We keep getting asked for a robot to tend stamping presses: lift a flat blank, put it in the die, carry it on to the next press. I want us to build a six-axis arm on its own pedestal, complete with suction tooling. Figure on 600 a year, priced in the middle of the market. Payload is 35 kg with the tooling counted in, and reach is 1,813 mm from the turning axis to the wrist centre. The turning and shoulder joints should do 180°/s, the elbow 200°/s, the wrist's roll and tilt 350°/s and the tool face 400°/s, and the arm must turn through at least 300° on its foot. The suction tool has to hold a 5 kg blank 900 mm or more ahead of the tool face, and lay it down within 2 mm.

Space is tight. It gets a 600 x 600 mm patch of floor with M20 anchors, and the arm's foot must sit 450 mm up to suit the press beds. Keep the lot under 450 kg. The tool face is ISO 9409-1-80-6-M8, because customers swap tools. It runs from our existing servo cabinet (200 V three-phase, 90 V for brakes, 24 V, 5 V for encoders) and 6 bar works air, which a fitter must be able to lock off at the arm. Expect oil mist, metal dust and 0 to 40 °C. If power drops, it holds still. If a main joint overruns at full speed, I'll accept changing a cheap part but not a casting. And when an arm comes off its pedestal, it must go back to the same place.

We have the usual set-up for this trade: machining, turning, sheet metal, welding, painting and spur gear hobbing in house, but no tooth grinding and no bevel cutting. Outside we can call on foundries, forges, die casters, moulders, extruders, heat treaters and the drive makers.

# The design

### What a 35 kg load does at full stretch

The shoulder has the hardest job. With lower arm and forearm in line, the wrist centre is 790 + √(860² + 150²) = 1,663 mm from the shoulder axis, and the shoulder stands 150 mm out from the turning axis. That makes the 1,813 mm.

The payload's centre may lie about 320 mm past the wrist's tilt axis, so it loads the shoulder with 343 N x 1.98 m = 680 N·m. The arm's own weight brings the total to an estimated 1,490 N·m. The elbow carries about 550 N·m.

The blank is light but far out. Its centre is 1,010 mm ahead of the tool face, or 1.11 m from the tilt axis, which gives 5 x 9.81 x 1.11 = 54 N·m. The tooling adds roughly 48. The wrist must therefore hold about 102 N·m.

### A plain serial arm, without a balancer

A spring or gas balancer would relieve the shoulder, but it adds moving parts where presses leave little room. A 13 N·m motor through a ratio of 155 at 80% efficiency gives 1,610 N·m, so the shoulder manages without one. The margin is thin.

The forearm's axis lies 150 mm above the elbow axis. In line with it, the elbow's motor and reducer would block the cables' way into the hollow forearm.

The lower arm is a one-sided hollow box of ductile iron, 150 x 88 mm with 9 mm walls. The full 3,200 N·m peak bends it at about 25 MPa. Aluminium would save some 24 kg, but near the shoulder that is worth only about 90 N·m, and the arm would bend more than twice as far. Beyond the elbow the sum reverses: each kilogram at the wrist costs the shoulder 16 N·m. The elbow casing, gear housing, forearm and wrist housing are therefore aluminium A356, aged to T6. The base never moves, so it can be plain grey iron.

### Six drives

| Joint | Needed, N·m | Rated / peak, N·m | Motor speed at full rate |
|---|---|---|---|
| J1 turn | acceleration only | 1,176 / 2,940 | 4,410 rpm |
| J2 shoulder | 1,490 | 1,600 / 3,200 | 4,650 rpm |
| J3 elbow | 550 | 780 / 1,560 | 4,670 rpm |
| J4 roll | 102 | 145 / 290 | 4,730 rpm |
| J5 tilt | 102 | 115 / 230 | 4,470 rpm |
| J6 flange | about 7 with the blank | 63 / 137 | 5,330 rpm |

The motors of J1 to J5 run to 5,000 rpm and that of J6 to 6,000. Stretched out and loaded, the arm has roughly 260 kg·m² about J1, so its peak torque reaches 180°/s in about 0.3 s.

J1 to J3 use bought cycloidal reducers, whose own bearings carry the joints. J1's is hollow, and its motor stands 105 mm to one side so that the cables can rise through the middle. J6 uses a bought strain-wave unit.

### Wrist gears without a grinder

J4 and J5 each have three spur stages, of ratio 81 and 77. A motor lying along the forearm would need a bevel pair to drive J5, and we cannot cut one. The J5 motor therefore lies across the forearm.

Quenched wheels would warp, and we cannot grind their teeth afterwards. The wrist's large wheels are hobbed from tempered 16MnCr5 and nitrided; only its small pinions are case-hardened. What error remains is taken up in assembly. The countershafts run on eccentric axles with 0.15 mm of throw, which shift the backlash by 2 x 0.15 x tan 20° = 0.11 mm each way, with the gearbox shut. With 0.04 mm set at the slow meshes, and the motor mesh at its mean of 0.08, the play is 3.7 arcmin at J4 and 4.4 at J5.

### Ends of travel that can be renewed

Under the turret a 28 mm dog meets a tapered finger of 20 mm S355 plate on the base. A stalled drive pushes with 2,940 N·m / 0.142 m = 20.7 kN, which bends the finger at about 280 MPa and leaves it straight. In a full-speed overrun it is meant to bend and be replaced, through two M12 screws. The elbow has a soft steel pin with a 35 mm neck for the same purpose. The shoulder has two urethane buffers.

### Pedestal and tool

The pedestal is a 330 mm square tube with an 8 mm wall, welded between two plates. A tilting moment of 3,500 N·m puts only 3 MPa on the tube and about 4 kN on each of two anchors. The bed is milled after welding. Three 12 mm pins meet milled edges of the arm's foot, so that it returns to its place.

The boom is an aluminium tube, 60 x 5 mm. The 40 x 3 tube used for the crosspiece would sag 5.5 times as far under the same load. Four 50 mm cups at 0.5 bar of vacuum hold 390 N against the blank's 49 N. Sideways, friction holds an oily blank with only about 0.1 x (390 - 49) = 34 N, and a full-speed turn at 2.92 m pulls with 5 x 2.92 x 3.14² = 144 N. The ejector sits in a box on the elbow, so the vacuum hose is 2.7 m long and does not start at the floor.

### How the pieces are made

At 600 a year, patterns for sand casting pay and die-casting tools for housings this size do not. The castings get 1.2° of draft on most walls and 3 to 6 mm of stock on most machined faces, and all but the flat gear cover are cored. Shafts, axles and flanges are turned. Brackets, plates and the lower arm's cover are laser-cut, and folded where they need it. The tooling is sawn tube with milled clamps. Motors, reducers, bearings, seals, connectors and pneumatics are bought.

### Cables that twist

One modular connector at the rear brings in power and signals. The harness rises through J1, loops round the shoulder, runs under a cover on the lower arm, loops round the elbow and passes through the hollow J4 spindle. At J1 and J4 the cables lie loose in about a metre of slack braid, so they twist by less than 180° and 210° a metre. Only the vacuum hose runs outside the forearm.

### Assembly and service

The J1 reducer is bolted to the base, and the turret goes over it. The shoulder's and the elbow's reducers are screwed into the lower arm before it is hung on the turret, and the motors go in from the opposite side. The wrist is built on the bench. A sleeve on the forearm's neck slides forward to uncover ten screws, so the forearm comes off with the gearbox shut.

### Check against the brief

- **Reach:** met, 1,813 mm.
- **Payload of 35 kg:** to be tested at full reach, where the shoulder's estimated 1,490 N·m leaves only 7% in hand. The load's centre must lie within about 320 mm of the wrist centre and 180 mm of the flange's axis. Further out, the 110 N·m that we allow the wrist, just under its rated 115, and the flange's 63 set the limit.
- **Joint speeds:** met by the gearing. With boom and blank (about 10 kg·m²) the controller lowers the wrist's acceleration. It also limits the arm's speed, starting and braking while a blank is held, to what tests on oiled sheet allow, which lengthens the cycle. Full speed with an oily blank is thus missed: J1's turn alone takes 144 / 0.1 + 49 = 1,490 N of suction, against 390. The tool needs more or larger cups, or the buyer must accept the slower cycle; we have yet to ask. A start at J1's peak torque alone would pull with 5 x 2.92 x 2,940 / 260 = 165 N. The tests therefore begin at 60°/s about J1, started and braked at 60°/s². That pulls with 5 x 2.92 x 1.05² = 16 N outward and 5 x 2.92 x 1.05 = 15 N along the path, together 22 N of the 34 N that friction holds. If power fails, J1's spring brake still pulls on the blank with at least 5 x 2.92 x 18 x 147 / 260 = 149 N and can throw it, so the arm may work only behind a fence that stops a blank. The fence isn't in the model yet, and the manual must demand it.
- **Turn of 300°:** met, 340°.
- **Blank of 5 kg at 900 mm:** to be tested. At 1,010 mm it takes an estimated 102 of the wrist's allowed 110 N·m, and the cups would lose an oily blank in a full-speed turn.
- **Placing within 2 mm:** to be tested. Play in J4 and J5 alone can move the farthest cup by about 1 mm either way.
- **Mass under 450 kg:** met on estimate. The budget is 370 kg; a heavier reckoning, with 285 kg for the arm, comes to about 400. The first one must be weighed.
- **Floor patch and height:** met. The foot plate is 500 mm square with four 22 mm holes for the M20 anchors, the air valve reaches 275 mm from the centre, and the arm's foot stands at 450 mm.
- **Tool face, cabinet supply and lockable air:** met for the tool face, with six M8 on 80 mm, an 8 H7 dowel hole and a 50 H7 recess, and for the air, with a 10 bar lock-out valve on the pedestal. Motors, brakes, valves and encoders take the cabinet's four voltages; whether its amplifiers give the currents, up to 20 A at J2, must be checked before release.
- **Holding without power:** met. Every motor has a spring-applied brake; the shoulder's holds 18 x 155 = 2,790 N·m against 1,490, and the tilt's 2.4 x 76.6 = 184 against 102. Whether the ejector keeps its grip on a blank without power is to be tested. A falling blank can injure, so the ejector is a type that sucks without current, with a non-return valve; that costs air while the arm is off.
- **Overrun:** to be tested at J1 and J3; missed at J2, which has only its two urethane buffers and no part made to yield before the castings. Each buffer needs a renewable steel mount that bends before the castings suffer; its size must be worked out, and it may cost some travel. The wrist joints have no hard stops.
- **Return to the pedestal:** to be tested. The three pins place the foot, but how closely it repeats must be measured.
- **Oil, dust and 0 to 40 °C:** to be tested. The gears are sealed. Without a gasket the valve box would be open by 2 mm all round under its lid, so a frame of 3 mm nitrile sponge, which bears oil, is squeezed into that gap. The grommet at the box's inlet is filled round sleeve, hose and cable with oil-proof sealing compound. The ejector's exhaust carries oil and dust off the sheet, so a hose leads it out through the rear wall to a silencer, and none of it reaches the terminal board.
- **600 a year:** the processes suit it, but whether our shop has the hours isn't shown: machining and hobbing time per arm must be worked out.
- **Middle price:** not costed; parts and hours must be priced first.

The weak spots are the cups' grip on oily sheet, the shoulder's end stops and its 7% torque margin, J1's bearings (about 3,500 of 3,920 N·m at the shoulder's peak), the untried life of nitrided 16MnCr5 flanks (their stress is to be calculated and their life tested before release), and the valve box, which clears a lug on the lower arm by 3 mm.

The steel mounts for the shoulder's buffers are not yet in the model that follows, and they hold up its release.

design.py (build123d, millimetres) builds the pieces and their assembly, and ends with product, the parts list, where each made piece names the folder of its shop programs. Its other words: bodies: what moves as one, the first standing still; joins: how the copies of a body hold; joints: a tree, each at 0 in the pose drawn; couples: gears, screws, belts and cables; order: each copy with the way it comes from, and how far; show: about six seconds of the product at work; stands: false if it is held, hung or bolted down; mounted: what a wall, door or bench holds; yearly: how many are made in a year; spec: the ratings, loads, sizes and flows of such a product; drives: what moves each axis; tools: tool points with their payload; harnesses: wires and cables with their ends, holds and runs, cut to length; tolerances: datums, sizes and fits that matter, by piece. Part 1 of 5:

FILE: design.py
"""Six-axis press tending arm: 35 kg, 1813 mm reach, on its pedestal, with valve box and suction boom."""

import functools
import math
from bisect import bisect
from itertools import accumulate
from typing import NamedTuple

from build123d import *


# ---------------------------------------------------------------- axes and pose
PEDESTAL_HEIGHT = 450
SHOULDER_OUT, SHOULDER_UP = 150, 525
LOWER_ARM = 790
ELBOW_OFFSET = 150
FOREARM = 860
WRIST = 100
# Degrees from the zero marks: lower arm upright, forearm square to it, arm away from the connector panel.
POSE = {"J1": 71.5, "J2": 51.5, "J3": -5.5, "J4": 75, "J5": -100, "J6": -148}
RANGE = {"J1": (-170, 170), "J2": (-100, 160), "J3": (-80, 180), "J4": (-200, 200), "J5": (-140, 140), "J6": (-450, 450)}

# Each link has x forward, y to the robot's left and z up at the zero marks.
ON_BASE = Pos(0, 0, PEDESTAL_HEIGHT) * Rot(0, 0, 90)
ON_TURRET = ON_BASE * Rot(0, 0, POSE["J1"])
ON_ARM = ON_TURRET * Pos(SHOULDER_OUT, 0, SHOULDER_UP) * Rot(0, POSE["J2"], 0)
ON_ELBOW = ON_ARM * Pos(0, 0, LOWER_ARM) * Rot(0, -POSE["J3"], 0)
ON_GEARBOX = ON_ELBOW * Pos(0, 0, ELBOW_OFFSET)
ON_FOREARM = ON_GEARBOX * Rot(POSE["J4"], 0, 0)
ON_WRIST = ON_FOREARM * Pos(FOREARM, 0, 0) * Rot(0, -POSE["J5"], 0)
ON_FLANGE = ON_WRIST * Pos(WRIST, 0, 0) * Rot(POSE["J6"], 0, 0)

# ---------------------------------------------------------------- shop standards
DRAFT = 1.2
STOCK = 3  # on machined faces of castings
LEAD_IN = 0.5
EDGE_BREAK = 0.3  # on cut edges that a hand meets; they are drawn square
GASKET_SHEET, GASKET = 0.5, 0.4  # as cut, and squeezed by a fifth
SHIM = 0.5  # picked from 0.3 to 0.7 on fitting, for 0.02 of preload
SLIP = 0.03  # a pilot is this much under its H7 bore
FIRST_SHRINK, SECOND_SHRINK = 0.04, 0.06  # a countershaft is this much over the wheel that is pressed on it, warm; its raceway is honed to size last, with the wheel on
PIVOT_TIGHT, SPINDLE_TIGHT = 0.035, 0.055  # an aluminium seat is this much under the outer ring that is pressed into it: the middle of P7, and of R7
SNUG = 0.01  # a journal is this much over the inner ring that is pressed on it (k5)
EASY = 0.01  # the other ring of each bearing slides, with this much play (g5, G6)
SLOT_PLAY, SLOT_TRAVEL = 0.02, 0.3  # of the second dowel of a pair: across its slot, and each way along it
END_PLAY = 0.2  # of a countershaft between its thrust washers
MESH_PLAY, MOTOR_PLAY = 0.04, 0.08  # mean backlash of the wrist's two slow meshes, as set, and of its motor mesh
# Every screw of the arm and its tooling goes in with locking compound.
DRILL_POINT = 140
BEND_K = 0.38
G14 = 13.16  # G1/4 pipe thread, ISO 228
PITCH = {3: 0.5, 4: 0.7, 5: 0.8, 6: 1, 8: 1.25, 10: 1.5, 12: 1.75, 16: 2, G14: 1.337}
TAP_DRILL = {3: 2.5, 4: 3.3, 5: 4.2, 6: 5, 8: 6.8, 10: 8.5, 12: 10.2, 16: 14, G14: 11.8}
CLEAR = {3: 3.4, 4: 4.5, 5: 5.5, 6: 6.6, 8: 9, 10: 11, 12: 13.5, 16: 18}
CAP_HEAD = {3: (5.5, 2.5), 4: (7, 3), 5: (8.5, 4), 6: (10, 5), 8: (13, 6), 10: (16, 8), 12: (18, 10), 16: (24, 14)}  # ISO 4762: head, key
BUTTON_HEAD = {4: (7.6, 2.5), 5: (9.5, 3), 6: (10.5, 4), 8: (14, 5)}  # ISO 7380: head, key
WAYS = {"+X": Vector(1, 0, 0), "-X": Vector(-1, 0, 0), "+Y": Vector(0, 1, 0), "-Y": Vector(0, -1, 0), "+Z": Vector(0, 0, 1), "-Z": Vector(0, 0, -1)}
UP, DOWN = (Align.CENTER, Align.CENTER, Align.MIN), (Align.CENTER, Align.CENTER, Align.MAX)


# ---------------------------------------------------------------- kinds of feature
# A way is the side that a face looks to. A spot lies in the two other coordinates, in the order x, y, z.
# An outline is a belt drawn anticlockwise round circles (u, v, radius); a negative radius is a hollow corner.
class Pocket(NamedTuple):
    """Milled from top down to floor. A face is open all round and a step on some sides; a seat is a fitting bore with a lead-in."""
    way: str
    top: float
    floor: float
    outline: list
    kind: str = "pocket"


class Holes(NamedTuple):
    """Drilled, tapped or reamed from the face at. sink: diameter and height of the counterbore above that face."""
    way: str
    at: float
    spots: list
    d: float
    depth: float
    kind: str = "drill"
    sink: tuple = ()


class Turned(NamedTuple):
    """Round about z from start: each step outside and inside is (diameter, z at which it ends)."""
    start: float
    outside: list
    inside: list = ()


class Teeth(NamedTuple):
    """Spur teeth, 20 degrees, from z = start to end. spare: backlash that is cut beyond the usual."""
    module: float
    count: int
    start: float
    end: float
    shift: float = 0
    spare: float = 0

    @property
    def tip(self):
        return self.module * (self.count + 2 + 2 * self.shift)

    @property
    def root(self):
        return self.tip - 4.5 * self.module

    @property
    def thinning(self):
        """By this a tooth is cut under its nominal thickness."""
        return 0.02 * self.module + self.spare


class Sheet(NamedTuple):
    """A flat blank on z = 0 with its cut-outs. Each fold (way, where its radius begins) turns a flange up square, inside radius t."""
    t: float
    outline: list
    cutouts: list = ()
    folds: list = ()


def ring(radius, count, first=0, centre=(0, 0)):
    return [polar(radius, first + 360 * k / count, centre) for k in range(count)]


def polar(radius, angle, centre=(0, 0)):
    return (centre[0] + radius * math.cos(math.radians(angle)), centre[1] + radius * math.sin(math.radians(angle)))


def grid(us, vs):
    return [(u, v) for u in us for v in vs]


def disc(d, centre=(0, 0)):
    return [(*centre, d / 2)]


def discs(d, spots):
    return [disc(d, spot) for spot in spots]


def oblong(u0, u1, v0, v1, r):
    return [(u1 - r, v0 + r, r), (u1 - r, v1 - r, r), (u0 + r, v1 - r, r), (u0 + r, v0 + r, r)]


def square(side, r, centre=(0, 0)):
    return oblong(centre[0] - side / 2, centre[0] + side / 2, centre[1] - side / 2, centre[1] + side / 2, r)


def grown(outline, by):
    return [(u, v, r + by) for u, v, r in outline]


def cornered(points, r):
    """The outline of an anticlockwise polygon with every corner rounded to r."""
    circles = []
    for before, corner, after in zip(points[-1:] + points[:-1], points, points[1:] + points[:1]):
        a, b = (Vector(before) - Vector(corner)).normalized(), (Vector(after) - Vector(corner)).normalized()
        centre = Vector(corner) + (a + b) * (r / abs(a.cross(b).Z))
        circles.append((centre.X, centre.Y, math.copysign(r, b.cross(a).Z)))
    return circles


def centres(pinion, wheel):
    return pinion.module * (pinion.count + wheel.count) / 2


def set_centres(pinion, wheel, play=MESH_PLAY):
    """The centre distance at which a mesh has that backlash."""
    return centres(pinion, wheel) - (pinion.thinning + wheel.thinning - play) / (2 * math.tan(math.radians(20)))


def zero_notch(way, top, floor, rim):
    """A witness notch, 3 wide and 1.5 deep, in a rim that lies at u = rim."""
    return Pocket(way, top, floor, [(rim, 0, 1.5), (rim + 4, 0, 1.5)])


def dowel_seats(way, face, spots, d, depth):
    """A reamed hole that places a lid, and a slot in line with it that only clocks the lid, so that the distance of the two dowels is free."""
    hole, slot = spots
    line = math.degrees(math.atan2(slot[1] - hole[1], slot[0] - hole[0]))
    ends = [(*polar(side * SLOT_TRAVEL, line, slot), (d + SLOT_PLAY) / 2) for side in (-1, 1)]
    return {"dowel hole": Holes(way, face, [hole], d, depth, "ream"), "dowel slot": Pocket(way, face, face + (-depth if way[0] == "+" else depth), ends)}


def allowance(t):
    """The length of blank that a square fold takes."""
    return math.pi / 2 * (1 + BEND_K) * t


def tray(length, width, height, t):
    """A blank with four walls folded up and relieved corners, by its outside sizes."""
    a, b, wall, relief = length / 2 - 2 * t, width / 2 - 2 * t, allowance(t) + height - 2 * t, t / 2
    ear, neck = t - 0.2, allowance(t) + relief
    corner = [(a + u, b + v) for u, v in ((wall, ear), (neck, ear), (neck, -relief), (-relief, -relief), (-relief, neck), (ear, neck), (ear, wall))]
    half = corner + [(-u, v) for u, v in corner[::-1]]
    return Sheet(t, cornered(half + [(-u, -v) for u, v in half], relief / 2), folds=[("+Y", b), ("-Y", -b), ("+X", a), ("-X", -a)])


# ---------------------------------------------------------------- bought drives
class Servo(NamedTuple):
    """A 200 V servo motor with brake and encoder. Its flange lies on z = 0, its body above, its shaft below."""
    frame: float
    length: float
    cap: float
    pilot: float
    circle: float
    screw: int
    shaft: list  # (diameter, reach) of each step
    key: tuple  # width, from, to; none where the shaft is bored for a shank pinion
    sockets: list  # (mouth, way, diameter) for power and for the encoder
    tapped: bool = False

    @property
    def flange(self):
        return 1.5 * self.screw

    @property
    def o_ring(self):
        return self.pilot + 2

    def screws(self, centre=(0, 0)):
        return ring(self.circle / 2, 4, 45, centre)


MAIN_SHAFT, MAIN_KEY = [(25, 17), (19, 34.5), (10, 46)], (6, 19, 33)  # ends in an M10 stud
MAIN_MOTOR = Servo(130, 200, 32, 110, 145, 8, MAIN_SHAFT, MAIN_KEY, [((84, -15, 140), "-Z", 26), ((84, 17, 140), "-Z", 16)])
J3_MOTOR = Servo(130, 125, 26, 110, 145, 8, MAIN_SHAFT, MAIN_KEY, [((84, -26, 70), "-Y", 26), ((84, -26, 104), "-Y", 16)])
J4_MOTOR = Servo(90, 172, 26, 80, 100, 6, [(16, 44)], (), [((60, -11, 128), "-Z", 20), ((60, 13, 128), "-Z", 16)])
J5_MOTOR = Servo(70, 102, 16, 60, 75, 5, [(14, 17.5)], (), [((42, 0, 55), "+X", 14), ((42, 0, 80), "+X", 14)], True)
J6_MOTOR = Servo(60, 92, 16, 50, 70, 4, [(14, 8), (11, 23.5)], (4, 10, 22), [])  # with flying leads
LEAD_AT, LEAD_OUTLET, LEAD_MOUTH = 33.5, 8, 14  # they leave rearward from a square outlet on its side: radius, width, height
MOTOR_PILOT_DEPTH = 3
SHAFT_SHORT, END_THREAD = 0.5, 10  # the J6 motor's shaft ends inside its hub, and is tapped M4 for the screw that draws the hub home
# Washers: bore, outside, thickness
END_WASHER, SPRING_WASHER, LOCK_WASHER = (4.3, 16, 1.2), (10.5, 23, 2.5), (5.3, 10, 1)
BONDED_SEALS = {5: (5.7, 10, 1), 8: (8.7, 14, 1)}  # under the grease plugs and the J5 motor's screws
CLINCH = {4: (5.4, 7.9, 2), 6: (8.7, 11, 4)}  # self-clinching nuts: hole, body, height
CORD, GROOVE_DEPTH, GROOVE_WIDTH = 2, 1.6, 2.6  # O-rings in face grooves, squeezed by a fifth


class Cycloid(NamedTuple):
    """A two-stage cycloidal reducer. The carrier's face lies on z = 0; levels are the ends of its front plate, the discs, its back plate and the crank wheels."""
    carrier: float
    body: float
    rim: float
    flange: tuple
    levels: tuple
    bore: float
    crank_at: float
    sun: float
    carrier_ring: float  # O-ring bores
    case_ring: float
    ratio: float
    inner_ring: float = 0  # on the carrier's face, inside its screws


J1_REDUCER = Cycloid(176, 190, 250, (6, 75), (22, 44, 62, 72), 66, 61, 78, 160, 194, 36.75, 98)
J2_REDUCER = Cycloid(180, 202, 238, (30, 52), (30, 62, 84, 98), 36, 50, 20.5, 160, 205, 156, 60)
J3_REDUCER = Cycloid(140, 156, 189, (24, 42), (23, 44, 59, 70), 34, 38, 16.9, 124, 159, 141)
CASE_START, CARRIER_PILOT, RING_PINS = 6, 4, 40
J6_RATIO = 80
J6_UNIT_D, J6_UNIT_LENGTH, J6_OUTPUT_D, J6_OUTPUT_AT, J6_SPIGOT = 95, 52, 66, 44, 79
J6_OUTPUT_BORE = 20  # centres the tool flange; the end screw and its washer go in through it, and a cap then shuts the grease in
J6_UNIT_SPOTS, J6_OUTPUT_SPOTS = ring(42.5, 8, 22.5), ring(18, 6)
J6_BEARING, J6_BEARING_AT = (50, 80, 13), 30  # crossed rollers, C0 20.9 kN: 680 N m at rest, and 215 at J5's peak
J1_SCREW_SEAT, PIPE_RING, SPINDLE_RING, SCREW_RING = 49, 68, 36, 12
DRAW_NUT, DRAW_NUT_M10, INPUT_SCREW_AT = 26, 12.5, -121  # M10 on the motor's stud, M6 for the input gear's screw

# Bearings and lip seals: bore, outside, width
CENTRE_BEARING, SPINDLE_BEARING, GEAR_BEARING, PIVOT_BEARING = (70, 90, 10), (70, 100, 16), (50, 72, 12), (50, 65, 7)
FIRST_CAGE, SECOND_CAGE, FIRST_THRUST, SECOND_THRUST = (12, 15, 15), (15, 21, 15), (12, 26, 1), (15, 28, 1)
PIPE_SEAL, INPUT_SEAL, SPINDLE_SEAL, SLEEVE_SEAL, PIVOT_SEAL = (60, 80, 8), (25, 47, 7), (80, 100, 10), (30, 47, 7), (50, 58, 4)
GEAR_CAP, AXLE_CAP, OUTPUT_CAP = (52, 5), (16, 4), (J6_OUTPUT_BORE, 4)  # outside, width
SEAL_GRIP = 0.25  # press allowance on a seal's rubber case, DIN 3760
CLIP_SCREW, CLIP_LEGS, CLIP_WALL, CLIP_WIDTH = 19.5, 2, 2.8, 15  # P-clips: axis to screw, both legs, band with lining, band
CLIPS = {"Trunk clip": 23, "Arm clip": 19, "Conduit clip": 16, "Hose clip": 13, "Wrist clip": 10, "Lead clip": 6}
BANDS = dict.fromkeys(CLIPS, (CLIP_SCREW, CLIP_WALL, CLIP_WIDTH, 6.4)) | {"Lead clip": (9, 1.3, 8, 3.4)}  # axis to screw, band, width, hole
POST = 30  # M6 hexagon posts
INSERT_BACK, HOOD_TOP = 14, 100
INSERT, MODULE_PITCH, FRAME_EARTH = oblong(-41, 41, -17.2, 17.2, 2), 14.7, 35  # a size 16 B frame for four modules, with its earth terminal
MODULES = [MODULE_PITCH * (k - 1.5) for k in range(4)]
BATTERY_DEPTH, CELL_SPOTS = 56, grid((-13.3, 13.3), (-13.3, 13.3))  # four C cells
ROUND_SOCKET, HOSE_UNION, MOUTH = (20, 16, 18), (14, 20, 22), 10  # thread, length in front, length behind; depth of each mouth
EJECTOR_HEIGHT, MANIFOLD_PORTS, FITTING_LENGTH = 52, (-18, -6, 6, 18), 18

# ---------------------------------------------------------------- gears
# The shop has no gear grinder, so the wrist's wheels are never quenched: they are hobbed from tempered bar and nitrided at 520 C, which leaves them
# true within 0.025. Their small pinions are case-hardened, and are held by their teeth while their seats and raceways are ground
QUENCH_PLAY = 0.12  # the centre gear grows and warps in the quench, and its flanks stay unground, so its teeth are cut this much thinner
CENTRE_TEETH, J1_PINION_TEETH = Teeth(2, 84, 0, 14, spare=QUENCH_PLAY), Teeth(2, 21, -45, -17)
CENTRE_GEAR = Turned(0, [(CENTRE_TEETH.tip, 14), (75, 16), (CENTRE_BEARING[0] + SNUG, 26)], [(66, 3), (62, 26)])
CENTRE_GEAR_HOLES = Holes("+Z", 8, ring(44, 6), CLEAR[5], 9, sink=(10, 6))
J1_PINION = Turned(-45, [(J1_PINION_TEETH.tip, -17)], [(26, -35), (19, -17)])
# J4 and J5 share both countershafts. Their z runs from the lid's face into the gear room. Each runs on two needle cages round a standing,
# eccentric axle. With the lid screwed down, a hollow key through the open seats turns the second axle and then the first until each mesh has 0.025 at
# its tightest tooth (0.012 at 0 C) and MESH_PLAY on average; their screws are tightened through that key, and the seats are capped.
GEAR_ROOM = 33
J4_PINION_TEETH, J5_PINION_TEETH, FIRST_WHEEL_TEETH = Teeth(0.8, 17, 22, 32.5, 0.4), Teeth(0.8, 15, 23.5, 32.5, 0.4), Teeth(0.8, 96, 23.5, 31.5, -0.4)
FIRST_SHAFT_TEETH, SECOND_WHEEL_TEETH = Teeth(1, 22, 1 + END_PLAY, 13.5, 0.4), Teeth(1, 100, 1.5, 13.5, -0.4)
SECOND_SHAFT_TEETH, J4_OUTPUT_TEETH, J5_OUTPUT_TEETH = Teeth(2, 19, 13.5, 32, 0.2), Teeth(2, 60, 14, 32, -0.2), Teeth(2, 50, 14, 32, -0.2)
SHANK_D, SHANK_LENGTH, CROSS_PIN = 9, 14, (3, 12)  # a wrist pinion is bonded into its motor's shaft and pinned: a press would load the motor's bearings
J4_PINION = Turned(J4_PINION_TEETH.start - SHANK_LENGTH, [(SHANK_D - SLIP, J4_PINION_TEETH.start), (J4_PINION_TEETH.tip, J4_PINION_TEETH.end)])
J5_PINION = Turned(J5_PINION_TEETH.start, [(J5_PINION_TEETH.tip, J5_PINION_TEETH.end), (SHANK_D - SLIP, J5_PINION_TEETH.end + SHANK_LENGTH)])
J4_PINION_HOLE, J5_PINION_HOLE = (Holes("+X", 5, [(0, z)], CROSS_PIN[0], 10.5) for z in (J4_PINION_TEETH.start - SHANK_LENGTH / 2, J5_PINION_TEETH.end + SHANK_LENGTH / 2))
SHAFT_START, SHAFT_END, FIRST_SEAT, SECOND_SEAT = FIRST_SHAFT_TEETH.start, SECOND_SHAFT_TEETH.end, 23, 33
FIRST_SHAFT = Turned(SHAFT_START, [(FIRST_SHAFT_TEETH.tip, FIRST_SHAFT_TEETH.end), (20, 22.5), (FIRST_SEAT + FIRST_SHRINK, SHAFT_END)], [(FIRST_CAGE[1] + EASY, SHAFT_END)])  # with a neck for the hob
FIRST_WHEEL = Turned(FIRST_WHEEL_TEETH.start, [(FIRST_WHEEL_TEETH.tip, FIRST_WHEEL_TEETH.end)], [(FIRST_SEAT, FIRST_WHEEL_TEETH.end)])
SECOND_SHAFT = Turned(SHAFT_START, [(SECOND_SEAT + SECOND_SHRINK, SECOND_SHAFT_TEETH.start), (SECOND_SHAFT_TEETH.tip, SHAFT_END)], [(SECOND_CAGE[1] + EASY, SHAFT_END)])
SECOND_WHEEL = Turned(SECOND_WHEEL_TEETH.start, [(SECOND_WHEEL_TEETH.tip, SECOND_WHEEL_TEETH.end)], [(SECOND_SEAT, SECOND_WHEEL_TEETH.end)])
KEY, KEY_SUNK, FIRST_KEY, SECOND_KEY = 3, 1.8, (FIRST_SEAT, 27.3, 8), (SECOND_SEAT, 7.4, 10)  # DIN 6885 A: seat, middle, length
KEYWAY = {3: 1.4, 4: 1.8, 6: 2.8}  # depth in the hub, DIN 6885
ECCENTRIC, RACE_STOCK, AXLE_SUNK = 0.15, 0.5, 5  # so small a throw locks itself in its seats
FIRST_AXLE, SECOND_AXLE = (Turned(-4.5, [(d - 1 - EASY, 0.2), (d + RACE_STOCK, GEAR_ROOM - 0.2), (d - 1 - EASY, GEAR_ROOM + AXLE_SUNK)]) for d, _, _ in (FIRST_CAGE, SECOND_CAGE))
AXLE_CUTS = {"screw hole": Holes("-Z", 0, [(0, 0)], CLEAR[4], GEAR_ROOM + AXLE_SUNK + 1, sink=(7.5, 4.5)),
             "slit for the setting key": Pocket("-Z", -4.5, -3, [(-9, 0, 1.5), (9, 0, 1.5)])}
PIVOT_JOURNAL, SPINDLE_JOURNAL = PIVOT_BEARING[0] - EASY, SPINDLE_BEARING[0] - EASY
HUB_SPOTS, SPINDLE_SPOTS, FOREARM_SPOTS = ring(18, 6, 30), ring(26.5, 6), ring(46.5, 10, 18)
# Six M8 hold each output gear by friction, to 1.4 times its peak or more; three spring pins, which bear drilled holes, back them.
HUB_PINS, SPINDLE_PINS, GEAR_PIN, PIN_DEPTH = ring(19.5, 3), ring(26.5, 3, 30), (5, 16), 8.5
J4_OUTPUT = Turned(-30, [(SLEEVE_SEAL[0], J4_OUTPUT_TEETH.start), (J4_OUTPUT_TEETH.tip, J4_OUTPUT_TEETH.end), (78, 36 - SHIM)], [(24, 32), (SPINDLE_BEARING[0] + EASY, 36 - SHIM)])
J4_OUTPUT_CUTS = {"screw holes": Holes("-Z", 22.5, SPINDLE_SPOTS, CLEAR[8], 10.5, sink=(14, 8.5)), "pin holes": Holes("+Z", 32, SPINDLE_PINS, GEAR_PIN[0], PIN_DEPTH)}
J5_OUTPUT = Turned(J5_OUTPUT_TEETH.start, [(J5_OUTPUT_TEETH.tip, J5_OUTPUT_TEETH.end), (56, GEAR_ROOM), (PIVOT_JOURNAL, 54)])
J5_OUTPUT_CUTS = {"recess for the screws and their cap": Pocket("-Z", J5_OUTPUT.start, 27.5, disc(GEAR_CAP[0]), "seat"),
                  "screw holes": Holes("-Z", 27.5, HUB_SPOTS, CLEAR[8], 27.5), "pin holes": Holes("+Z", 54, HUB_PINS, GEAR_PIN[0], PIN_DEPTH)}
SPINDLE_SHIM, PIVOT_SHIM = Sheet(SHIM, disc(78), [disc(70.3)]), Sheet(SHIM, disc(54.5), [disc(50.3)])
J4_LINES, J5_LINES = (-49, 38.5, 90), (180, 180, 180)  # from the output to the second shaft, on to the first, and on to the motor
J4_SECOND = polar(set_centres(SECOND_SHAFT_TEETH, J4_OUTPUT_TEETH), J4_LINES[0])
J4_FIRST = polar(set_centres(FIRST_SHAFT_TEETH, SECOND_WHEEL_TEETH), J4_LINES[1], J4_SECOND)
J4_INPUT = polar(set_centres(J4_PINION_TEETH, FIRST_WHEEL_TEETH, MOTOR_PLAY), J4_LINES[2], J4_FIRST)
J5_AXIS = (FOREARM, 0)
J5_SECOND = polar(set_centres(SECOND_SHAFT_TEETH, J5_OUTPUT_TEETH), J5_LINES[0], J5_AXIS)
J5_FIRST = polar(set_centres(FIRST_SHAFT_TEETH, SECOND_WHEEL_TEETH), J5_LINES[1], J5_SECOND)
J5_INPUT = polar(set_centres(J5_PINION_TEETH, FIRST_WHEEL_TEETH, MOTOR_PLAY), J5_LINES[2], J5_FIRST)


def axle_spots(first, second, lines):
    """In the middle of its adjustment, an axle's throw stands square to the line of the mesh that it sets."""
    return [polar(ECCENTRIC, line - 90, centre) for centre, line in zip((second, first), lines)]


J4_AXLES, J5_AXLES = axle_spots(J4_FIRST, J4_SECOND, J4_LINES), [(x, -z) for x, z in axle_spots(J5_FIRST, J5_SECOND, J5_LINES)]


def axle_seats(way, face, spots, open_to=None):
    """Seats for the two axles: blind and tapped for their screws, or open to the caps over their heads."""
    floor = open_to or face + (-AXLE_SUNK if way[0] == "+" else AXLE_SUNK)
    cuts = {f"{name} axle's seat": Pocket(way, face, floor, disc(cage[0] - 1, spot), "seat") for name, cage, spot in zip(("second", "first"), (SECOND_CAGE, FIRST_CAGE), spots)}
    return cuts | ({} if open_to else {"axle threads": Holes(way, floor, spots, 4, 8.2, "tap")})


# ---------------------------------------------------------------- pedestal and base
FOOT, FOOT_HEIGHT, FOOT_SPOTS = 343, 24, grid((-150, 150), (-150, 150))
COLUMN, COLUMN_WALL, COLUMN_CORNER = 330, 8, 16
PEDESTAL_TOP = Sheet(25, oblong(-210, 210, -200, 200, 15), [disc(60)])
PEDESTAL_FACE = 24  # the foot's bed is milled flat after welding
PEDESTAL_BED = Pocket("+Z", PEDESTAL_TOP.t, PEDESTAL_FACE, square(FOOT + 4, 22))
PEDESTAL_TOP_TAPS = Holes("+Z", PEDESTAL_FACE, FOOT_SPOTS, 16, 29, "tap")
# The foot is pushed against three pins, on edges that are milled with its sole, so that it comes back to the same place.
DATUM, DATUM_AT, DATUM_PIN = 168, 110, (12, 40)
PEDESTAL_PINS = Holes("+Z", PEDESTAL_TOP.t, [*grid((-DATUM_AT, DATUM_AT), (DATUM + DATUM_PIN[0] / 2,)), (-DATUM - DATUM_PIN[0] / 2, DATUM_AT)], DATUM_PIN[0], PEDESTAL_TOP.t + 1, "ream")
PEDESTAL_FOOT = Sheet(20, square(500, 20), discs(22, grid((-215, 215), (-215, 215))))  # for M20 floor anchors
COLUMN_LENGTH = PEDESTAL_HEIGHT - PEDESTAL_FACE - PEDESTAL_FOOT.t
VALVE_UP = 275
COLUMN_TAPS = Holes("-X", -COLUMN / 2, grid((-24, 24), (VALVE_UP,)), 6, 11, "tap")

BASE_FLARE, BASE_CROWN, BASE_TOP, BASE_WALL, BASE_CEILING = square(334, 108), square(296, 146), 238, 19, 208
J1_SEAT = 240
PANEL_FACE, PANEL_BOSS = -165, oblong(-171, -60, -114, 114, 12)
PANEL_WINDOW, PANEL_SPOTS = oblong(-90, 90, 50, 204, 12), grid((-98, 98), (46, 130, 216))
# The dog under the turret meets the stop on the base 0.3 degrees past the range. The stop is a tapered finger of tough plate, let into the base's front rib.
# It stalls the drive at 280 MPa and takes no set below 3600 N m. In an overrun with full load and speed (1270 J) it bends along its whole taper, at 39 kN,
# by 33 mm or 13 degrees of J1, with 11% of strain where the steel bears 22%, and is then renewed; dog and castings stay whole.
STOP_SEAT, STOP_FOOT, STOP_ROOT, STOP_NECK, STOP_TOP, STOP_WIDE, STOP_TIP = 131, 60, 184, 296, 312, 56, 20
STOP_FLANK = [(STOP_WIDE / 2, STOP_FOOT), (STOP_WIDE / 2, STOP_ROOT), (STOP_TIP / 2, STOP_NECK), (STOP_TIP / 2, STOP_TOP)]
STOP = Sheet(20, cornered(STOP_FLANK + [(-y, z) for y, z in STOP_FLANK[::-1]], 2))
STOP_HOLES = Holes("+Z", STOP.t, grid((0,), (84, 140)), CLEAR[12], STOP.t + 1)
DOG_AT, DOG_D, DOG_SUNK, DOG_HEIGHT = 142, 28, 36, 19
STOP_RIB, STOP_BACK = [(100, -56, 28), (146, -54, 24), (146, 54, 24), (100, 56, 28)], oblong(STOP_SEAT - 20, 175, -48, 48, 14)
DOG = Turned(-DOG_SUNK, [(DOG_D - SLIP, DOG_HEIGHT)], [(CLEAR[8], DOG_HEIGHT)])
J1_CARRIER_SPOTS = [spot for first in (30, 50, 70, 90) for spot in ring(61, 3, first)]
J1_DRAIN, J1_DRAIN_UP, J1_DRAIN_FACE = (0, -75), 222, -146  # old grease leaves under the reducer
J1_ZERO_HOLE = (-126, -48)  # at the zero of J1 an 8 mm pin drops through the turret into the base
PIPE = Turned(-5, [(90, 0), (J1_REDUCER.bore - SLIP, 5), (PIPE_SEAL[0], 138)], [(52, 138)])
PIPE_HOLES = Holes("-Z", -5, ring(39.5, 4, 45), CLEAR[4], 6)
BASE_CUTS = {
    "sole": Pocket("-Z", -STOCK, 0, square(FOOT + 6, 20), "face"),
    "crown": Pocket("+Z", J1_SEAT + CARRIER_PILOT + STOCK, J1_SEAT + CARRIER_PILOT, disc(204), "face"),
    "reducer seat": Pocket("+Z", J1_SEAT + CARRIER_PILOT, J1_SEAT, disc(J1_REDUCER.carrier), "seat"),
    "room for the pipe's flange": Pocket("+Z", J1_SEAT, J1_SEAT - 11, disc(94)),
    "reducer threads": Holes("+Z", J1_SEAT, J1_CARRIER_SPOTS, 12, 24, "tap"),
    "stop pocket": Pocket("+X", 170, STOP_SEAT, oblong(-STOP_WIDE / 2 - 0.2, STOP_WIDE / 2 + 0.2, STOP_FOOT - 10, BASE_TOP + 16, 10)),
    "stop threads": Holes("+X", STOP_SEAT, STOP_HOLES.spots, 12, 28, "tap"),
    "grease passage": Holes("+Z", J1_SEAT, [J1_DRAIN], 6, J1_SEAT - J1_DRAIN_UP),
    "grease outlet": Holes("-Y", J1_DRAIN_FACE, [(0, J1_DRAIN_UP)], 8, 12, "tap", (18, 7)),
    "way to the grease outlet": Holes("-Y", J1_DRAIN_FACE, [(0, J1_DRAIN_UP)], TAP_DRILL[8], 73),
    "zero pin hole": Holes("+Z", BASE_TOP, [J1_ZERO_HOLE], 8, 14, "ream"),
    **{f"front datum {k + 1}": Pocket("-Z", 0, FOOT_HEIGHT + 1, oblong(DATUM, DATUM + 24, y - 17, y + 17, 10)) for k, y in enumerate((-DATUM_AT, DATUM_AT))},
    "side datum": Pocket("-Z", 0, FOOT_HEIGHT + 1, oblong(DATUM_AT - 17, DATUM_AT + 17, DATUM, DATUM + 24, 10)),
    "foot holes": Holes("-Z", 0, FOOT_SPOTS, CLEAR[16], FOOT_HEIGHT + 1),
    "foot spot faces": Holes("+Z", FOOT_HEIGHT - 2, FOOT_SPOTS, 0, 0, sink=(32, 4)),
    "panel face": Pocket("-X", -172, PANEL_FACE, oblong(-150, 150, 32, 270, 33), "step"),
    "panel threads": Holes("-X", PANEL_FACE, PANEL_SPOTS, 5, 11, "tap"),
}
# The panel is seen from behind the robot: u runs to the robot's right, v up.
PANEL_OUTLINE = oblong(-105, 105, 38, 224, 6)
MAIN_SOCKET, USER_SOCKET, AIR_INLET, EARTH_STUD, BATTERY = (-45, 165), (45, 168), (20, 92), (64, 92), (-50, 86)
MAIN_SOCKET_SPOTS = grid((MAIN_SOCKET[0] - 51.5, MAIN_SOCKET[0] + 51.5), (MAIN_SOCKET[1] - 16, MAIN_SOCKET[1] + 16))  # size 16 B housing
BATTERY_SPOTS = grid((BATTERY[0] - 34, BATTERY[0] + 34), (BATTERY[1],))
BRACKET_FOOT, ELBOW_BRACKET_FOOT = grid((-12, 12), (-16,)), grid((-28, 14), (-16,))
BRACKET = Sheet(3, oblong(-35, 20, -24, 44, 4), discs(CLEAR[5], ELBOW_BRACKET_FOOT), [("+Y", -6)])  # its shelf carries a clip
BRACKET_HOLE = Holes("+Y", 0, [(10, 38)], CLINCH[6][0], 4)
PANEL_BRACKET = Sheet(3, oblong(-20, 20, -24, 68, 4), discs(CLEAR[5], BRACKET_FOOT), [("+Y", -6)])
PANEL_BRACKET_HOLE = Holes("+Y", 0, [(10, 63)], CLINCH[6][0], 4)
PANEL_BRACKETS_AT = [(MAIN_SOCKET[0] - 9.5, 147), (AIR_INLET[0] - 9.5, 81)]
PANEL = Sheet(5, PANEL_OUTLINE, [
    *discs(CLEAR[5], PANEL_SPOTS), oblong(MAIN_SOCKET[0] - 43, MAIN_SOCKET[0] + 43, MAIN_SOCKET[1] - 17.5, MAIN_SOCKET[1] + 17.5, 2),
    square(57, 4, BATTERY), disc(20.4, USER_SOCKET), disc(14.4, AIR_INLET)])
PANEL_TAPS = {
    "socket and battery threads": Holes("+Z", PANEL.t, MAIN_SOCKET_SPOTS + BATTERY_SPOTS, 4, 7, "tap"),
    "earth and bracket threads": Holes("+Z", PANEL.t, [EARTH_STUD, *[(x + u, y + v) for x, y in PANEL_BRACKETS_AT for u, v in BRACKET_FOOT]], 5, 7, "tap"),
}
PANEL_GASKET = Sheet(GASKET_SHEET, PANEL_OUTLINE, [*discs(CLEAR[5], PANEL_SPOTS), PANEL_WINDOW])

# ---------------------------------------------------------------- turret
SHOULDER = (SHOULDER_OUT, SHOULDER_UP)
TURRET_SOLE, TURRET_DECK = J1_SEAT + J1_REDUCER.flange[1], 372
TURRET_DISC = [(0, 300), (152, 300), (152, 346), (100, 352), (94, 359), (0, 368)]
UPRIGHT = [(*SHOULDER, 106), (66, 400, -30), (70, 318, 12), (152, 326, 16), (222, 470, 32)]
UPRIGHT_ROOM = [(*SHOULDER, 86), (136, 384, 20), (218, 472, 16)]
UPRIGHT_FRONT = 55
TRAY = [(40, 315, 10), (154, 322, 14), (208, 420, 9), (142, 372, -20), (40, 342, 10)]
J1_INPUT = (0, centres(J1_PINION_TEETH, CENTRE_TEETH))
J1_PAD_FACE = 174
CENTRE_GEAR_AT, PIPE_SEAL_AT = 328, 366
CENTRE_FLOAT = 0.5  # the reducer locates the centre gear, so the bearing in the turret has this much room over it
CENTRE_SEAT_FLOOR = CENTRE_GEAR_AT + 16 + CENTRE_BEARING[2] + CENTRE_FLOAT
J2_MOTOR_SEAT, J2_SEAT = 39, -83
J1_CASE_SPOTS = [polar(108, 22.5 * k) for k in (2, 3, *range(5, 14))]  # the pinion and the shoulder stand over the other five
WET_SPOTS = J1_CASE_SPOTS[1:3]  # these two stand in the J1 motor's seat, so each has an O-ring round it on the sole
J2_CARRIER_SPOTS, SHOULDER_SPOTS = (ring(45, 12, 15, centre) for centre in ((0, 0), SHOULDER))
INPUT_SEAL_AT, J2_OUTLET, J2_OUTLET_UP = -66, (SHOULDER_OUT, -77), 626  # the seal keeps the grease out of the shoulder's hollow
DOG_LUG_TOP = 363
# The lower arm's flanks meet two urethane buffers about 1.5 degrees past each end of J2's range
BUFFER, BUFFER_SIDE = (40, 40, 12), -141
REAR_BUFFER, REAR_BUFFER_UP, FRONT_BUFFER, FRONT_BUFFER_UP = 4, 368, 74, 337
CLAMP_PLATE_SPOTS, TURRET_CLIP = [(-68, -17), (-68, -38)], (62, -138, 358)
FLANK_CLIP = (48, -60, SHOULDER_UP)  # holds the harness where it comes down behind the shoulder
TURRET_CUTS = {
    "sole": Pocket("-Z", 309, TURRET_SOLE, oblong(-170, 175, -170, 182, 60), "face"),
    "reducer pilot": Pocket("-Z", TURRET_SOLE, TURRET_SOLE + 5, disc(J1_REDUCER.body), "seat"),
    "gear room": Pocket("-Z", TURRET_SOLE + 5, CENTRE_GEAR_AT + 16, disc(178)),
    "centre bearing seat": Pocket("-Z", CENTRE_GEAR_AT + 16, CENTRE_SEAT_FLOOR, disc(CENTRE_BEARING[1] + EASY), "seat"),  # the turret is lowered over the ring
    "relief over the inner ring": Pocket("-Z", CENTRE_SEAT_FLOOR, CENTRE_GEAR_AT + 28, disc(85)),
    "pipe seal seat": Pocket("-Z", CENTRE_GEAR_AT + 28, PIPE_SEAL_AT, disc(PIPE_SEAL[1]), "seat"),
    "way for the pipe": Pocket("-Z", PIPE_SEAL_AT, TURRET_DECK + 2, disc(68)),
    "dog socket": Pocket("-Z", TURRET_SOLE, TURRET_SOLE + DOG_SUNK, disc(DOG_D, (-DOG_AT, 0)), "seat"),
    "dog thread": Holes("-Z", TURRET_SOLE + DOG_SUNK, [(-DOG_AT, 0)], 8, 15, "tap"),
    "O-ring recesses": Holes("-Z", TURRET_SOLE + GROOVE_DEPTH, WET_SPOTS, 0, 0, sink=(SCREW_RING + 2 * CORD, GROOVE_DEPTH)),
    "zero pin hole": Holes("-Z", TURRET_SOLE, [J1_ZERO_HOLE], 8, 36, "ream"),
    "front buffer face": Pocket("-Z", TURRET_SOLE, 365, oblong(FRONT_BUFFER, 112, -176, -112, 10)),
    "dog lug recess": Pocket("+Z", DOG_LUG_TOP + 1, DOG_LUG_TOP - 1.5, square(26, 5, (-DOG_AT, 0))),
    "J1 motor deck": Pocket("+Z", 380, TURRET_DECK, oblong(-110, 68, 38, 206, 32), "step"),
    "pipe deck": Pocket("+Z", 380, TURRET_DECK, oblong(-116, 42, -70, 72, 32), "step"),
    "J1 motor seat": Pocket("+Z", TURRET_DECK, TURRET_DECK - 5, disc(MAIN_MOTOR.pilot, J1_INPUT), "seat"),
    "pinion room": Pocket("+Z", TURRET_DECK - 5, 324, disc(52, J1_INPUT)),
    "J1 motor threads": Holes("+Z", TURRET_DECK, MAIN_MOTOR.screws(J1_INPUT), 8, 16, "tap"),
    "reducer screw holes": Holes("-Z", TURRET_SOLE, J1_CASE_SPOTS, CLEAR[10], 26),
    "reducer screw counterbores": Holes("+Z", 340, J1_CASE_SPOTS, 0, 0, sink=(18, 38)),
    "clamp plate threads": Holes("+Z", TURRET_DECK, CLAMP_PLATE_SPOTS, 6, 12, "tap"),
    "rear buffer face": Pocket("+Z", REAR_BUFFER_UP + 5, REAR_BUFFER_UP, oblong(REAR_BUFFER - 32, REAR_BUFFER + 32, -174, -112, 10)),
    "rear buffer thread": Holes("+Z", REAR_BUFFER_UP, [(REAR_BUFFER, BUFFER_SIDE)], 8, 15, "tap"),
    "front buffer thread": Holes("+X", FRONT_BUFFER, [(BUFFER_SIDE, FRONT_BUFFER_UP)], 8, 15, "tap"),
    "clip pad": Pocket("+Z", 365, TURRET_CLIP[2], oblong(30, 90, -174, -122, 10)),
    "clip thread": Holes("+Z", TURRET_CLIP[2], [(TURRET_CLIP[0] - CLIP_SCREW, TURRET_CLIP[1])], 6, 12, "tap"),
    "J1 grease inlet": Holes("+Z", 358, [(-34, -70)], 8, 17, "tap", (16, 6)),
    "J2 grease outlet": Holes("+Z", J2_OUTLET_UP, [J2_OUTLET], 8, 12, "tap", (16, 5)),
    "way to the J2 grease outlet": Holes("+Z", J2_OUTLET_UP, [J2_OUTLET], TAP_DRILL[8], 79),
    "rear eye bolt thread": Holes("+Z", 346, [(-110, -76)], 10, 20, "tap", (28, 6)),
    "upper eye bolt thread": Holes("+Z", 612, [(196, -66)], 10, 20, "tap", (44, 18)),
    "way for the J1 motor": Pocket("+Y", UPRIGHT_FRONT, 36, oblong(20, 70, 432, 620, 10)),
    "J2 motor recess": Pocket("+Y", UPRIGHT_FRONT, J2_MOTOR_SEAT, square(138, 24, SHOULDER)),
    "J2 motor seat": Pocket("+Y", J2_MOTOR_SEAT, 14, disc(MAIN_MOTOR.pilot, SHOULDER), "seat"),
    "J2 motor threads": Holes("+Y", J2_MOTOR_SEAT, MAIN_MOTOR.screws(SHOULDER), 8, 15, "tap"),
    "carrier screw spot faces": Holes("+Y", -57, SHOULDER_SPOTS, 0, 0, sink=(19, 3)),
    "equipment threads": Holes("+Y", J1_PAD_FACE, grid((-54, 0, 54), (329,)), 10, 16, "tap"),
    "shoulder face": Pocket("-Y", J2_SEAT - CARRIER_PILOT - STOCK, J2_SEAT - CARRIER_PILOT, disc(216, SHOULDER)),
    "J2 reducer seat": Pocket("-Y", J2_SEAT - CARRIER_PILOT, J2_SEAT, disc(J2_REDUCER.carrier, SHOULDER), "seat"),
    "input seal seat": Pocket("-Y", J2_SEAT, INPUT_SEAL_AT, disc(INPUT_SEAL[1], SHOULDER), "seat"),
    "flank clip face": Pocket("-Y", J2_SEAT - CARRIER_PILOT, -30, oblong(FLANK_CLIP[0] - 22, FLANK_CLIP[0], SHOULDER_UP - 36, SHOULDER_UP + 36, 8)),
    "flank clip thread": Holes("-X", FLANK_CLIP[0], [(FLANK_CLIP[1] + CLIP_SCREW, SHOULDER_UP)], 6, 11, "tap"),
    "carrier screw holes": Holes("-Y", J2_SEAT, SHOULDER_SPOTS, CLEAR[12], 29),
}
# The clamp plate's blank lies as its foot does; the top of its upright holds the harness on the J1 axis.
CLAMP_PLATE_FACE, CLAMP_HEIGHT = CLIPS["Trunk clip"] / 2 + CLIP_WALL, 160
CLAMP_PLATE = Sheet(6, cornered([(-90, -48), (-48, -48), (-48, 26), (16, 26), (16, 188), (-66, 188), (-90, 26)], 3),
                    discs(CLEAR[6], CLAMP_PLATE_SPOTS), [("+Y", CLAMP_PLATE_FACE - 6)])
CLAMP_PLATE_TAPS = Holes("-Y", CLAMP_PLATE_FACE, [(-CLIP_SCREW, CLAMP_HEIGHT)], 6, 9, "tap")

# ---------------------------------------------------------------- lower arm
# Rows along the arm from J2: z, outer face, inner face, half width, fullness.
ARM_ROWS = [(0, -176, -120, 116, 6), (70, -190, -120, 106, 6), (160, -203, -120, 87, 6), (250, -208, -120, 75, 6), (420, -208, -120, 73, 6),
            (600, -206, -120, 73, 6), (700, -188, -120, 73, 5), (LOWER_ARM, -150, -118, 66, 4)]
ARM_ROOM_ROWS = [(128, -189, -129, 84, 5), (160, -194, -129, 78, 5), (250, -199, -129, 66, 5), (420, -199, -129, 64, 5), (600, -197, -129, 64, 5), (680, -183, -129, 62, 4),
                 (708, -176, -143, 60, 4), (738, -164, -146, 54, 3)]
ALONG_ARM = Plane(origin=(0, 0, 0), x_dir=(0, 0, 1), z_dir=(-1, 0, 0))
ELBOW = (0, LOWER_ARM)
J3_SEAT = -63
J2_RIM, J3_RIM = -105, -82
J2_CASE_SEAT, J3_CASE_SEAT = J2_SEAT - J2_REDUCER.flange[1], J3_SEAT - J3_REDUCER.flange[1]
J2_FLOOR, J3_FLOOR = J2_SEAT - J2_REDUCER.levels[3] - 3, J3_SEAT - J3_REDUCER.levels[3] - 3
J2_HUB = [(0, -100), (126, -100), (126, -156), (108, -198), (0, -208)]
J3_HUB = [(0, -74), (101, -74), (101, -116), (84, -150), (0, -162)]
PLUG_GRIP = 0.8  # by which a rubber plug is larger than its hole
ARM_FACE, LARGE_CAP_HOLE, CAP_HOLE = -120, 42, 30
CORE_HOLES = [(185, LARGE_CAP_HOLE), *[(260 + 168 * k, CAP_HOLE) for k in range(3)]]  # z, diameter
ELBOW_LUG = oblong(ARM_FACE - 6, ARM_FACE + 5, 668, 712, 3)
SCALE_LUG_FACE, SCALE_LUG_TOP, SCALE_LUG_AT = 127, -92, -30  # on the shoulder hub's rim; it carries the zero scale of J2
ARM_PADS, ARM_PAD_FACE, ARM_POSTS = (180, 650), -211, (-36, 36)
J2_CASE_SPOTS, J3_CASE_SPOTS, J3_CARRIER_SPOTS = ring(110, 24), ring(87, 16), ring(43, 12)
J3_CARRIER_PINS, CARRIER_PIN = ring(54, 3, 45), (10, 24)  # three spring pins, half in the carrier, back the friction of its screws, and yield to its pilot

ARM_CUTS = {
    "shoulder cup": Pocket("+Y", SCALE_LUG_TOP, J2_CASE_SEAT, disc(J2_REDUCER.rim + 2)),
    "J2 reducer pilot": Pocket("+Y", J2_CASE_SEAT, J2_FLOOR, disc(J2_REDUCER.body), "seat"),
    "J2 reducer threads": Holes("+Y", J2_CASE_SEAT, J2_CASE_SPOTS, 8, 15, "tap"),
    "elbow rim": Pocket("+Y", J3_RIM + 6, J3_RIM, disc(210, ELBOW), "face"),
    "elbow cup": Pocket("+Y", J3_RIM, J3_CASE_SEAT, disc(J3_REDUCER.rim + 2, ELBOW)),
    "J3 reducer pilot": Pocket("+Y", J3_CASE_SEAT, J3_FLOOR, disc(J3_REDUCER.body, ELBOW), "seat"),
    "J3 reducer threads": Holes("+Y", J3_CASE_SEAT, [(x, z + LOWER_ARM) for x, z in J3_CASE_SPOTS], 8, 14, "tap"),
    **{f"core hole {k + 1}": Pocket("+Y", ARM_FACE + 1, ARM_FACE - 12, disc(d, (0, z))) for k, (z, d) in enumerate(CORE_HOLES)},
    "core vent": Holes("+Y", ARM_FACE, [(50, 186)], 16, 16),
    **{f"cable pad {k + 1}": Pocket("-Y", ARM_PAD_FACE - 5, ARM_PAD_FACE, oblong(-52, 52, z - 18, z + 18, 5), "face") for k, z in enumerate(ARM_PADS)},
    "post and clip threads": Holes("-Y", ARM_PAD_FACE, grid((*ARM_POSTS, CLIP_SCREW), ARM_PADS), 6, 13, "tap"),
    "J2 grease inlets": Holes("-Y", -199, grid((-60, 60), (-20,)), 8, 18, "tap", (16, 8)),
    "J3 grease inlets": Holes("-Y", -153, grid((-36, 36), (LOWER_ARM + 20,)), 8, 20, "tap", (16, 8)),
}

# ---------------------------------------------------------------- J4 gear housing, about the forearm's axis
J4_LID, J4_MOTOR_SEAT = 150, 128
GEARBOX_FRONT, NOSE_FACE, J4_CAP_SEAT = 205, 282, 200
J4_ROOM = [(0, 0, 64), (*J4_SECOND, 53), (*J4_FIRST, 42), (116, 36, 22), (40, 62, 22), (0, 64, 22), (-26, 63, 22)]
GEARBOX = grown(J4_ROOM, 17)
GEARBOX_SPOTS = [polar(J4_ROOM[k][2] + 7.5, angle, J4_ROOM[k][:2]) for k, angle in ((0, 170), (0, 215), (1, 235), (1, 290), (2, 345), (3, 20), (4, 65), (6, 125))]
GEARBOX_DOWELS = [polar(J4_ROOM[k][2] + 8, angle, J4_ROOM[k][:2]) for k, angle in ((0, 192), (2, 305))]
NOSE = [(0, 195), (78, 195), (64, 215), (62, 262), (58, NOSE_FACE + STOCK), (0, NOSE_FACE + STOCK)]  # radius, x
REAR_BEARING_AT, FRONT_BEARING_AT = 186, 254
SIDE_PAD, SIDE_PLATE_SPOTS = 158, [(170, -48), (192, -48)]
# The joint with the elbow casing carries the whole forearm, so it closes metal on metal, on flange sealant.
GEARBOX_CUTS = {
    "joint face": Pocket("-X", J4_LID - STOCK, J4_LID, grown(GEARBOX, 14), "face"),
    "gear room": Pocket("-X", J4_LID, J4_LID + GEAR_ROOM, J4_ROOM),
    "rear bearing seat": Pocket("-X", J4_LID + GEAR_ROOM, REAR_BEARING_AT + SPINDLE_BEARING[2], disc(SPINDLE_BEARING[1] - SPINDLE_TIGHT), "seat"),
    **axle_seats("-X", J4_LID + GEAR_ROOM, J4_AXLES, J4_CAP_SEAT + 1),
    "axle cap seats": Holes("+X", J4_CAP_SEAT, J4_AXLES, 0, 0, sink=(AXLE_CAP[0], 10)),
    **dowel_seats("-X", J4_LID, GEARBOX_DOWELS, 6, 10),
    "screw holes": Holes("-X", J4_LID, GEARBOX_SPOTS, CLEAR[6], 39),
    "nose face": Pocket("+X", NOSE_FACE + STOCK, NOSE_FACE, disc(124), "face"),
    "front bearing and seal seat": Pocket("+X", NOSE_FACE, FRONT_BEARING_AT, disc(SPINDLE_BEARING[1] - SPINDLE_TIGHT), "seat"),
    "zero notch": zero_notch("+X", NOSE_FACE, NOSE_FACE - 5, 58),
    "screw counterbores": Holes("+X", 188, GEARBOX_SPOTS, 0, 0, sink=(11, 48)),
    "side pad": Pocket("+Y", SIDE_PAD + 6, SIDE_PAD, oblong(140, 215, -66, 22, 5), "face"),
    "side pad threads": Holes("+Y", SIDE_PAD, [*SIDE_PLATE_SPOTS, (166, 4), (166, -18), (194, 4)], 6, 11.5, "tap"),
    "grease ports": Holes("+X", GEARBOX_FRONT - 1, [(105, 30), (78, -76)], 8, 24, "tap", (16, 2)),
}
# A sleeve covers the waist behind the spindle's flange. Slid forward, it lets a key reach the forearm's screws, and the gearbox stays shut.
FLANGE_AT, FOREARM_ROOT, FOREARM_PILOT, SPINDLE_FLANGE = 320, 332, 76, 110
SPINDLE = Turned(182, [(SPINDLE_JOURNAL, 270), (SPINDLE_SEAL[0], FLANGE_AT), (SPINDLE_FLANGE, FOREARM_ROOT), (FOREARM_PILOT - SLIP, FOREARM_ROOT + 4)],
                 [(SPINDLE_RING + 2 * CORD, 182 + GROOVE_DEPTH), (34, 208), (56, 276), (64, FOREARM_ROOT + 4)])
SPINDLE_CUTS = {
    "gear threads": Holes("-Z", SPINDLE.start, SPINDLE_SPOTS, 8, 18, "tap"),
    "pin holes": Holes("-Z", SPINDLE.start, SPINDLE_PINS, GEAR_PIN[0], PIN_DEPTH),
    "forearm screw counterbores": Holes("-Z", FLANGE_AT + 3, FOREARM_SPOTS, 0, 0, sink=(11, 3)),
    "forearm screw holes": Holes("+Z", FOREARM_ROOT, FOREARM_SPOTS, CLEAR[6], 10),
}
SLEEVE_D, SLEEVE_WALL, SLEEVE_AT, SLEEVE_LENGTH, SLEEVE_SCREW = 114.3, 2, NOSE_FACE + 1, 49, 43
SLEEVE_NOTCH = zero_notch("-Z", 0, 4, SLEEVE_D / 2 - 3)
SLEEVE_HOLES = [Holes(way, side * SLEEVE_D / 2, [(0, SLEEVE_SCREW)], CLEAR[4], 3) for way, side in (("+X", 1), ("-X", -1))]
SLEEVE_TAPS = [Holes(way, side * SPINDLE_FLANGE / 2, [(0, SLEEVE_AT + SLEEVE_SCREW)], 4, 8, "tap") for way, side in (("+X", 1), ("-X", -1))]

# ---------------------------------------------------------------- elbow casing, about J3


def raised(spots):
    """Spots about the forearm's axis, as seen from J3."""
    return [(s[0], s[1] + ELBOW_OFFSET, *s[2:]) for s in spots]


J3_MOTOR_SEAT, ELBOW_HOOD, RAIL_PAD = 10, 22, 80
ELBOW_BLOCK = oblong(-84, 82, -78, 84, 20)
ELBOW_WEB = [(30, -46, 30), (140, 34, 14), (140, 112, 14), (74, 112, 14), (64, 46, 30)]
ELBOW_WEB_POCKET = [(86, 6, 10), (108, 29, 9), (80, 30, 8)]
ELBOW_WALL = raised([GEARBOX[0], (0, -109, 24), *GEARBOX[1:]])
BOX_LINE = -30  # y of the valve box and its rail, between the J4 motor and the sweep of the lower arm's lug
RAIL_SPOTS, ELBOW_BRACKET_AT = grid((-56, 4), (BOX_LINE - 15, BOX_LINE + 15)), (100, 132)
J3_OUTLET = (40, -28)
EYE_FACE, EYE_AT = 116, (20, 196)
EYE_PAD = oblong(EYE_FACE - STOCK, 132, EYE_AT[1] - 17, EYE_AT[1] + 17, 5)
# One pin with a urethane sleeve meets either flank of the lower arm, about 2 degrees past each end of J3's range. A stall (19.5 kN) leaves its soft neck elastic, at
# 310 MPa, and its socket at 56. In an overrun with full load and speed (290 J) the neck bends first, at 38 kN and by 7 degrees, and the pin is then renewed;
# the socket stays at 110 MPa, of the 165 that the age-hardened casting bears
ELBOW_STOP_AT, ELBOW_STOP_D, ELBOW_STOP_SUNK, ELBOW_STOP_NECK, ELBOW_STOP_BOSS, ELBOW_BUFFER = polar(124, 40), 40, 80, 35, 76, (30, 40, 30)
ELBOW_STOP = Turned(-ELBOW_STOP_SUNK, [(ELBOW_STOP_D - SLIP, 3), (ELBOW_STOP_NECK, 55), (ELBOW_BUFFER[0] - SLIP, 86)])
ELBOW_STOP_TAP = Holes("-Z", -ELBOW_STOP_SUNK, [(0, 0)], 8, 16, "tap")
# Twelve M10 at 40 kN hold 2500 N m by friction (0.12). A steel ring under their heads spreads that over the aluminium, at 107 MPa
CARRIER_RING, CARRIER_RING_AT = Sheet(5, disc(105), [disc(62), *discs(CLEAR[10], J3_CARRIER_SPOTS)]), -43
ELBOW_CUTS = {
    "joint face": Pocket("+X", J4_LID + 7, J4_LID, grown(ELBOW_WALL, 45), "face"),
    "sleeve seal seat": Pocket("+X", J4_LID, J4_LID - 7.5, raised(disc(SLEEVE_SEAL[1])), "seat"),
    "way for the sleeve": Pocket("+X", J4_LID - 7.5, 120, raised(disc(36))),
    "way for the pinion": Pocket("+X", J4_LID, 130, raised(disc(32, J4_INPUT))),
    **axle_seats("+X", J4_LID, raised(J4_AXLES)),
    "gear housing threads": Holes("+X", J4_LID, raised(GEARBOX_SPOTS), 6, 14, "tap"),
    "dowel holes": Holes("+X", J4_LID, raised(GEARBOX_DOWELS), 6, 8, "ream"),
    "J4 motor face": Pocket("-X", 121, J4_MOTOR_SEAT, raised(square(98, 12, J4_INPUT))),
    "J4 motor seat": Pocket("-X", J4_MOTOR_SEAT, J4_MOTOR_SEAT + 4, raised(disc(J4_MOTOR.pilot, J4_INPUT)), "seat"),
    "J4 motor threads": Holes("-X", J4_MOTOR_SEAT, raised(J4_MOTOR.screws(J4_INPUT)), 6, 13, "tap"),
    "eye bolt thread": Holes("-X", EYE_FACE, [EYE_AT], 10, 20, "tap", (27, STOCK + 1)),
    "J3 motor recess": Pocket("+Y", ELBOW_HOOD, J3_MOTOR_SEAT, square(136, 22)),
    "J3 motor seat": Pocket("+Y", J3_MOTOR_SEAT, J3_MOTOR_SEAT - 5, disc(J3_MOTOR.pilot), "seat"),
    "J3 motor threads": Holes("+Y", J3_MOTOR_SEAT, J3_MOTOR.screws(), 8, 16, "tap"),
    "carrier ring recess": Pocket("+Y", J3_MOTOR_SEAT - 5, CARRIER_RING_AT, grown(CARRIER_RING.outline, 1.5)),
    "reducer side": Pocket("-Y", J3_SEAT - CARRIER_PILOT - 2 * STOCK, J3_SEAT - CARRIER_PILOT, oblong(-100, 121, -95, 146, 12)),
    "J3 reducer seat": Pocket("-Y", J3_SEAT - CARRIER_PILOT, J3_SEAT, disc(J3_REDUCER.carrier), "seat"),
    "carrier screw holes": Holes("-Y", J3_SEAT, J3_CARRIER_SPOTS, CLEAR[10], 24),
    "carrier dowel holes": Holes("-Y", J3_SEAT, J3_CARRIER_PINS, CARRIER_PIN[0], CARRIER_PIN[1] / 2 + 1),
    "stop socket": Pocket("-Y", J3_SEAT - CARRIER_PILOT, J3_SEAT - CARRIER_PILOT + ELBOW_STOP_SUNK, disc(ELBOW_STOP_D, ELBOW_STOP_AT), "seat"),
    "stop screw hole": Holes("+Y", ELBOW_HOOD - 2, [ELBOW_STOP_AT], CLEAR[8], 10, sink=(15, 3)),
    "grease outlet": Holes("+Z", RAIL_PAD, [J3_OUTLET], 8, 12, "tap", (16, 12)),
    "way to the grease outlet": Holes("+Z", RAIL_PAD, [J3_OUTLET], TAP_DRILL[8], 38),
    "bracket threads": Holes("-Y", J3_SEAT - CARRIER_PILOT, [(ELBOW_BRACKET_AT[0] + u, ELBOW_BRACKET_AT[1] + v) for u, v in ELBOW_BRACKET_FOOT], 5, 11, "tap"),
    "rail pad": Pocket("+Z", 85, RAIL_PAD, oblong(-100, 30, -85, 40, 12)),
    "rail threads": Holes("+Z", RAIL_PAD, RAIL_SPOTS, 6, 15, "tap"),
}
TOOL_SOCKET, SIDE_CLIP = (82, -96), (125, -122)
SIDE_PLATE = Sheet(6, cornered([(64, -118), (180, -106), (202, -58), (202, -38), (100, -44), (92, -28), (52, -30)], 4),
                   [*discs(CLEAR[6], [*SIDE_PLATE_SPOTS, (95, -56), (170, -96)]), disc(20.4, TOOL_SOCKET)])
SIDE_PLATE_TAPS = Holes("+Z", SIDE_PLATE.t, [(SIDE_CLIP[0], SIDE_CLIP[1] + CLIP_SCREW)], 6, 9, "tap")

# ---------------------------------------------------------------- forearm: gears on its -y side, cables on its +y side
FOREARM_ROWS = [(323, -54, 54, 54, 2), (372, -54, 53, 54, 2), (410, -62, 51, 54, 2.2), (450, -76, 52, 55, 2.8), (490, -103, 72, 59, 4.5),
                (535, -118, 80, 63, 7), (620, -118, 80, 63, 8), (930, -118, 80, 63, 8)]
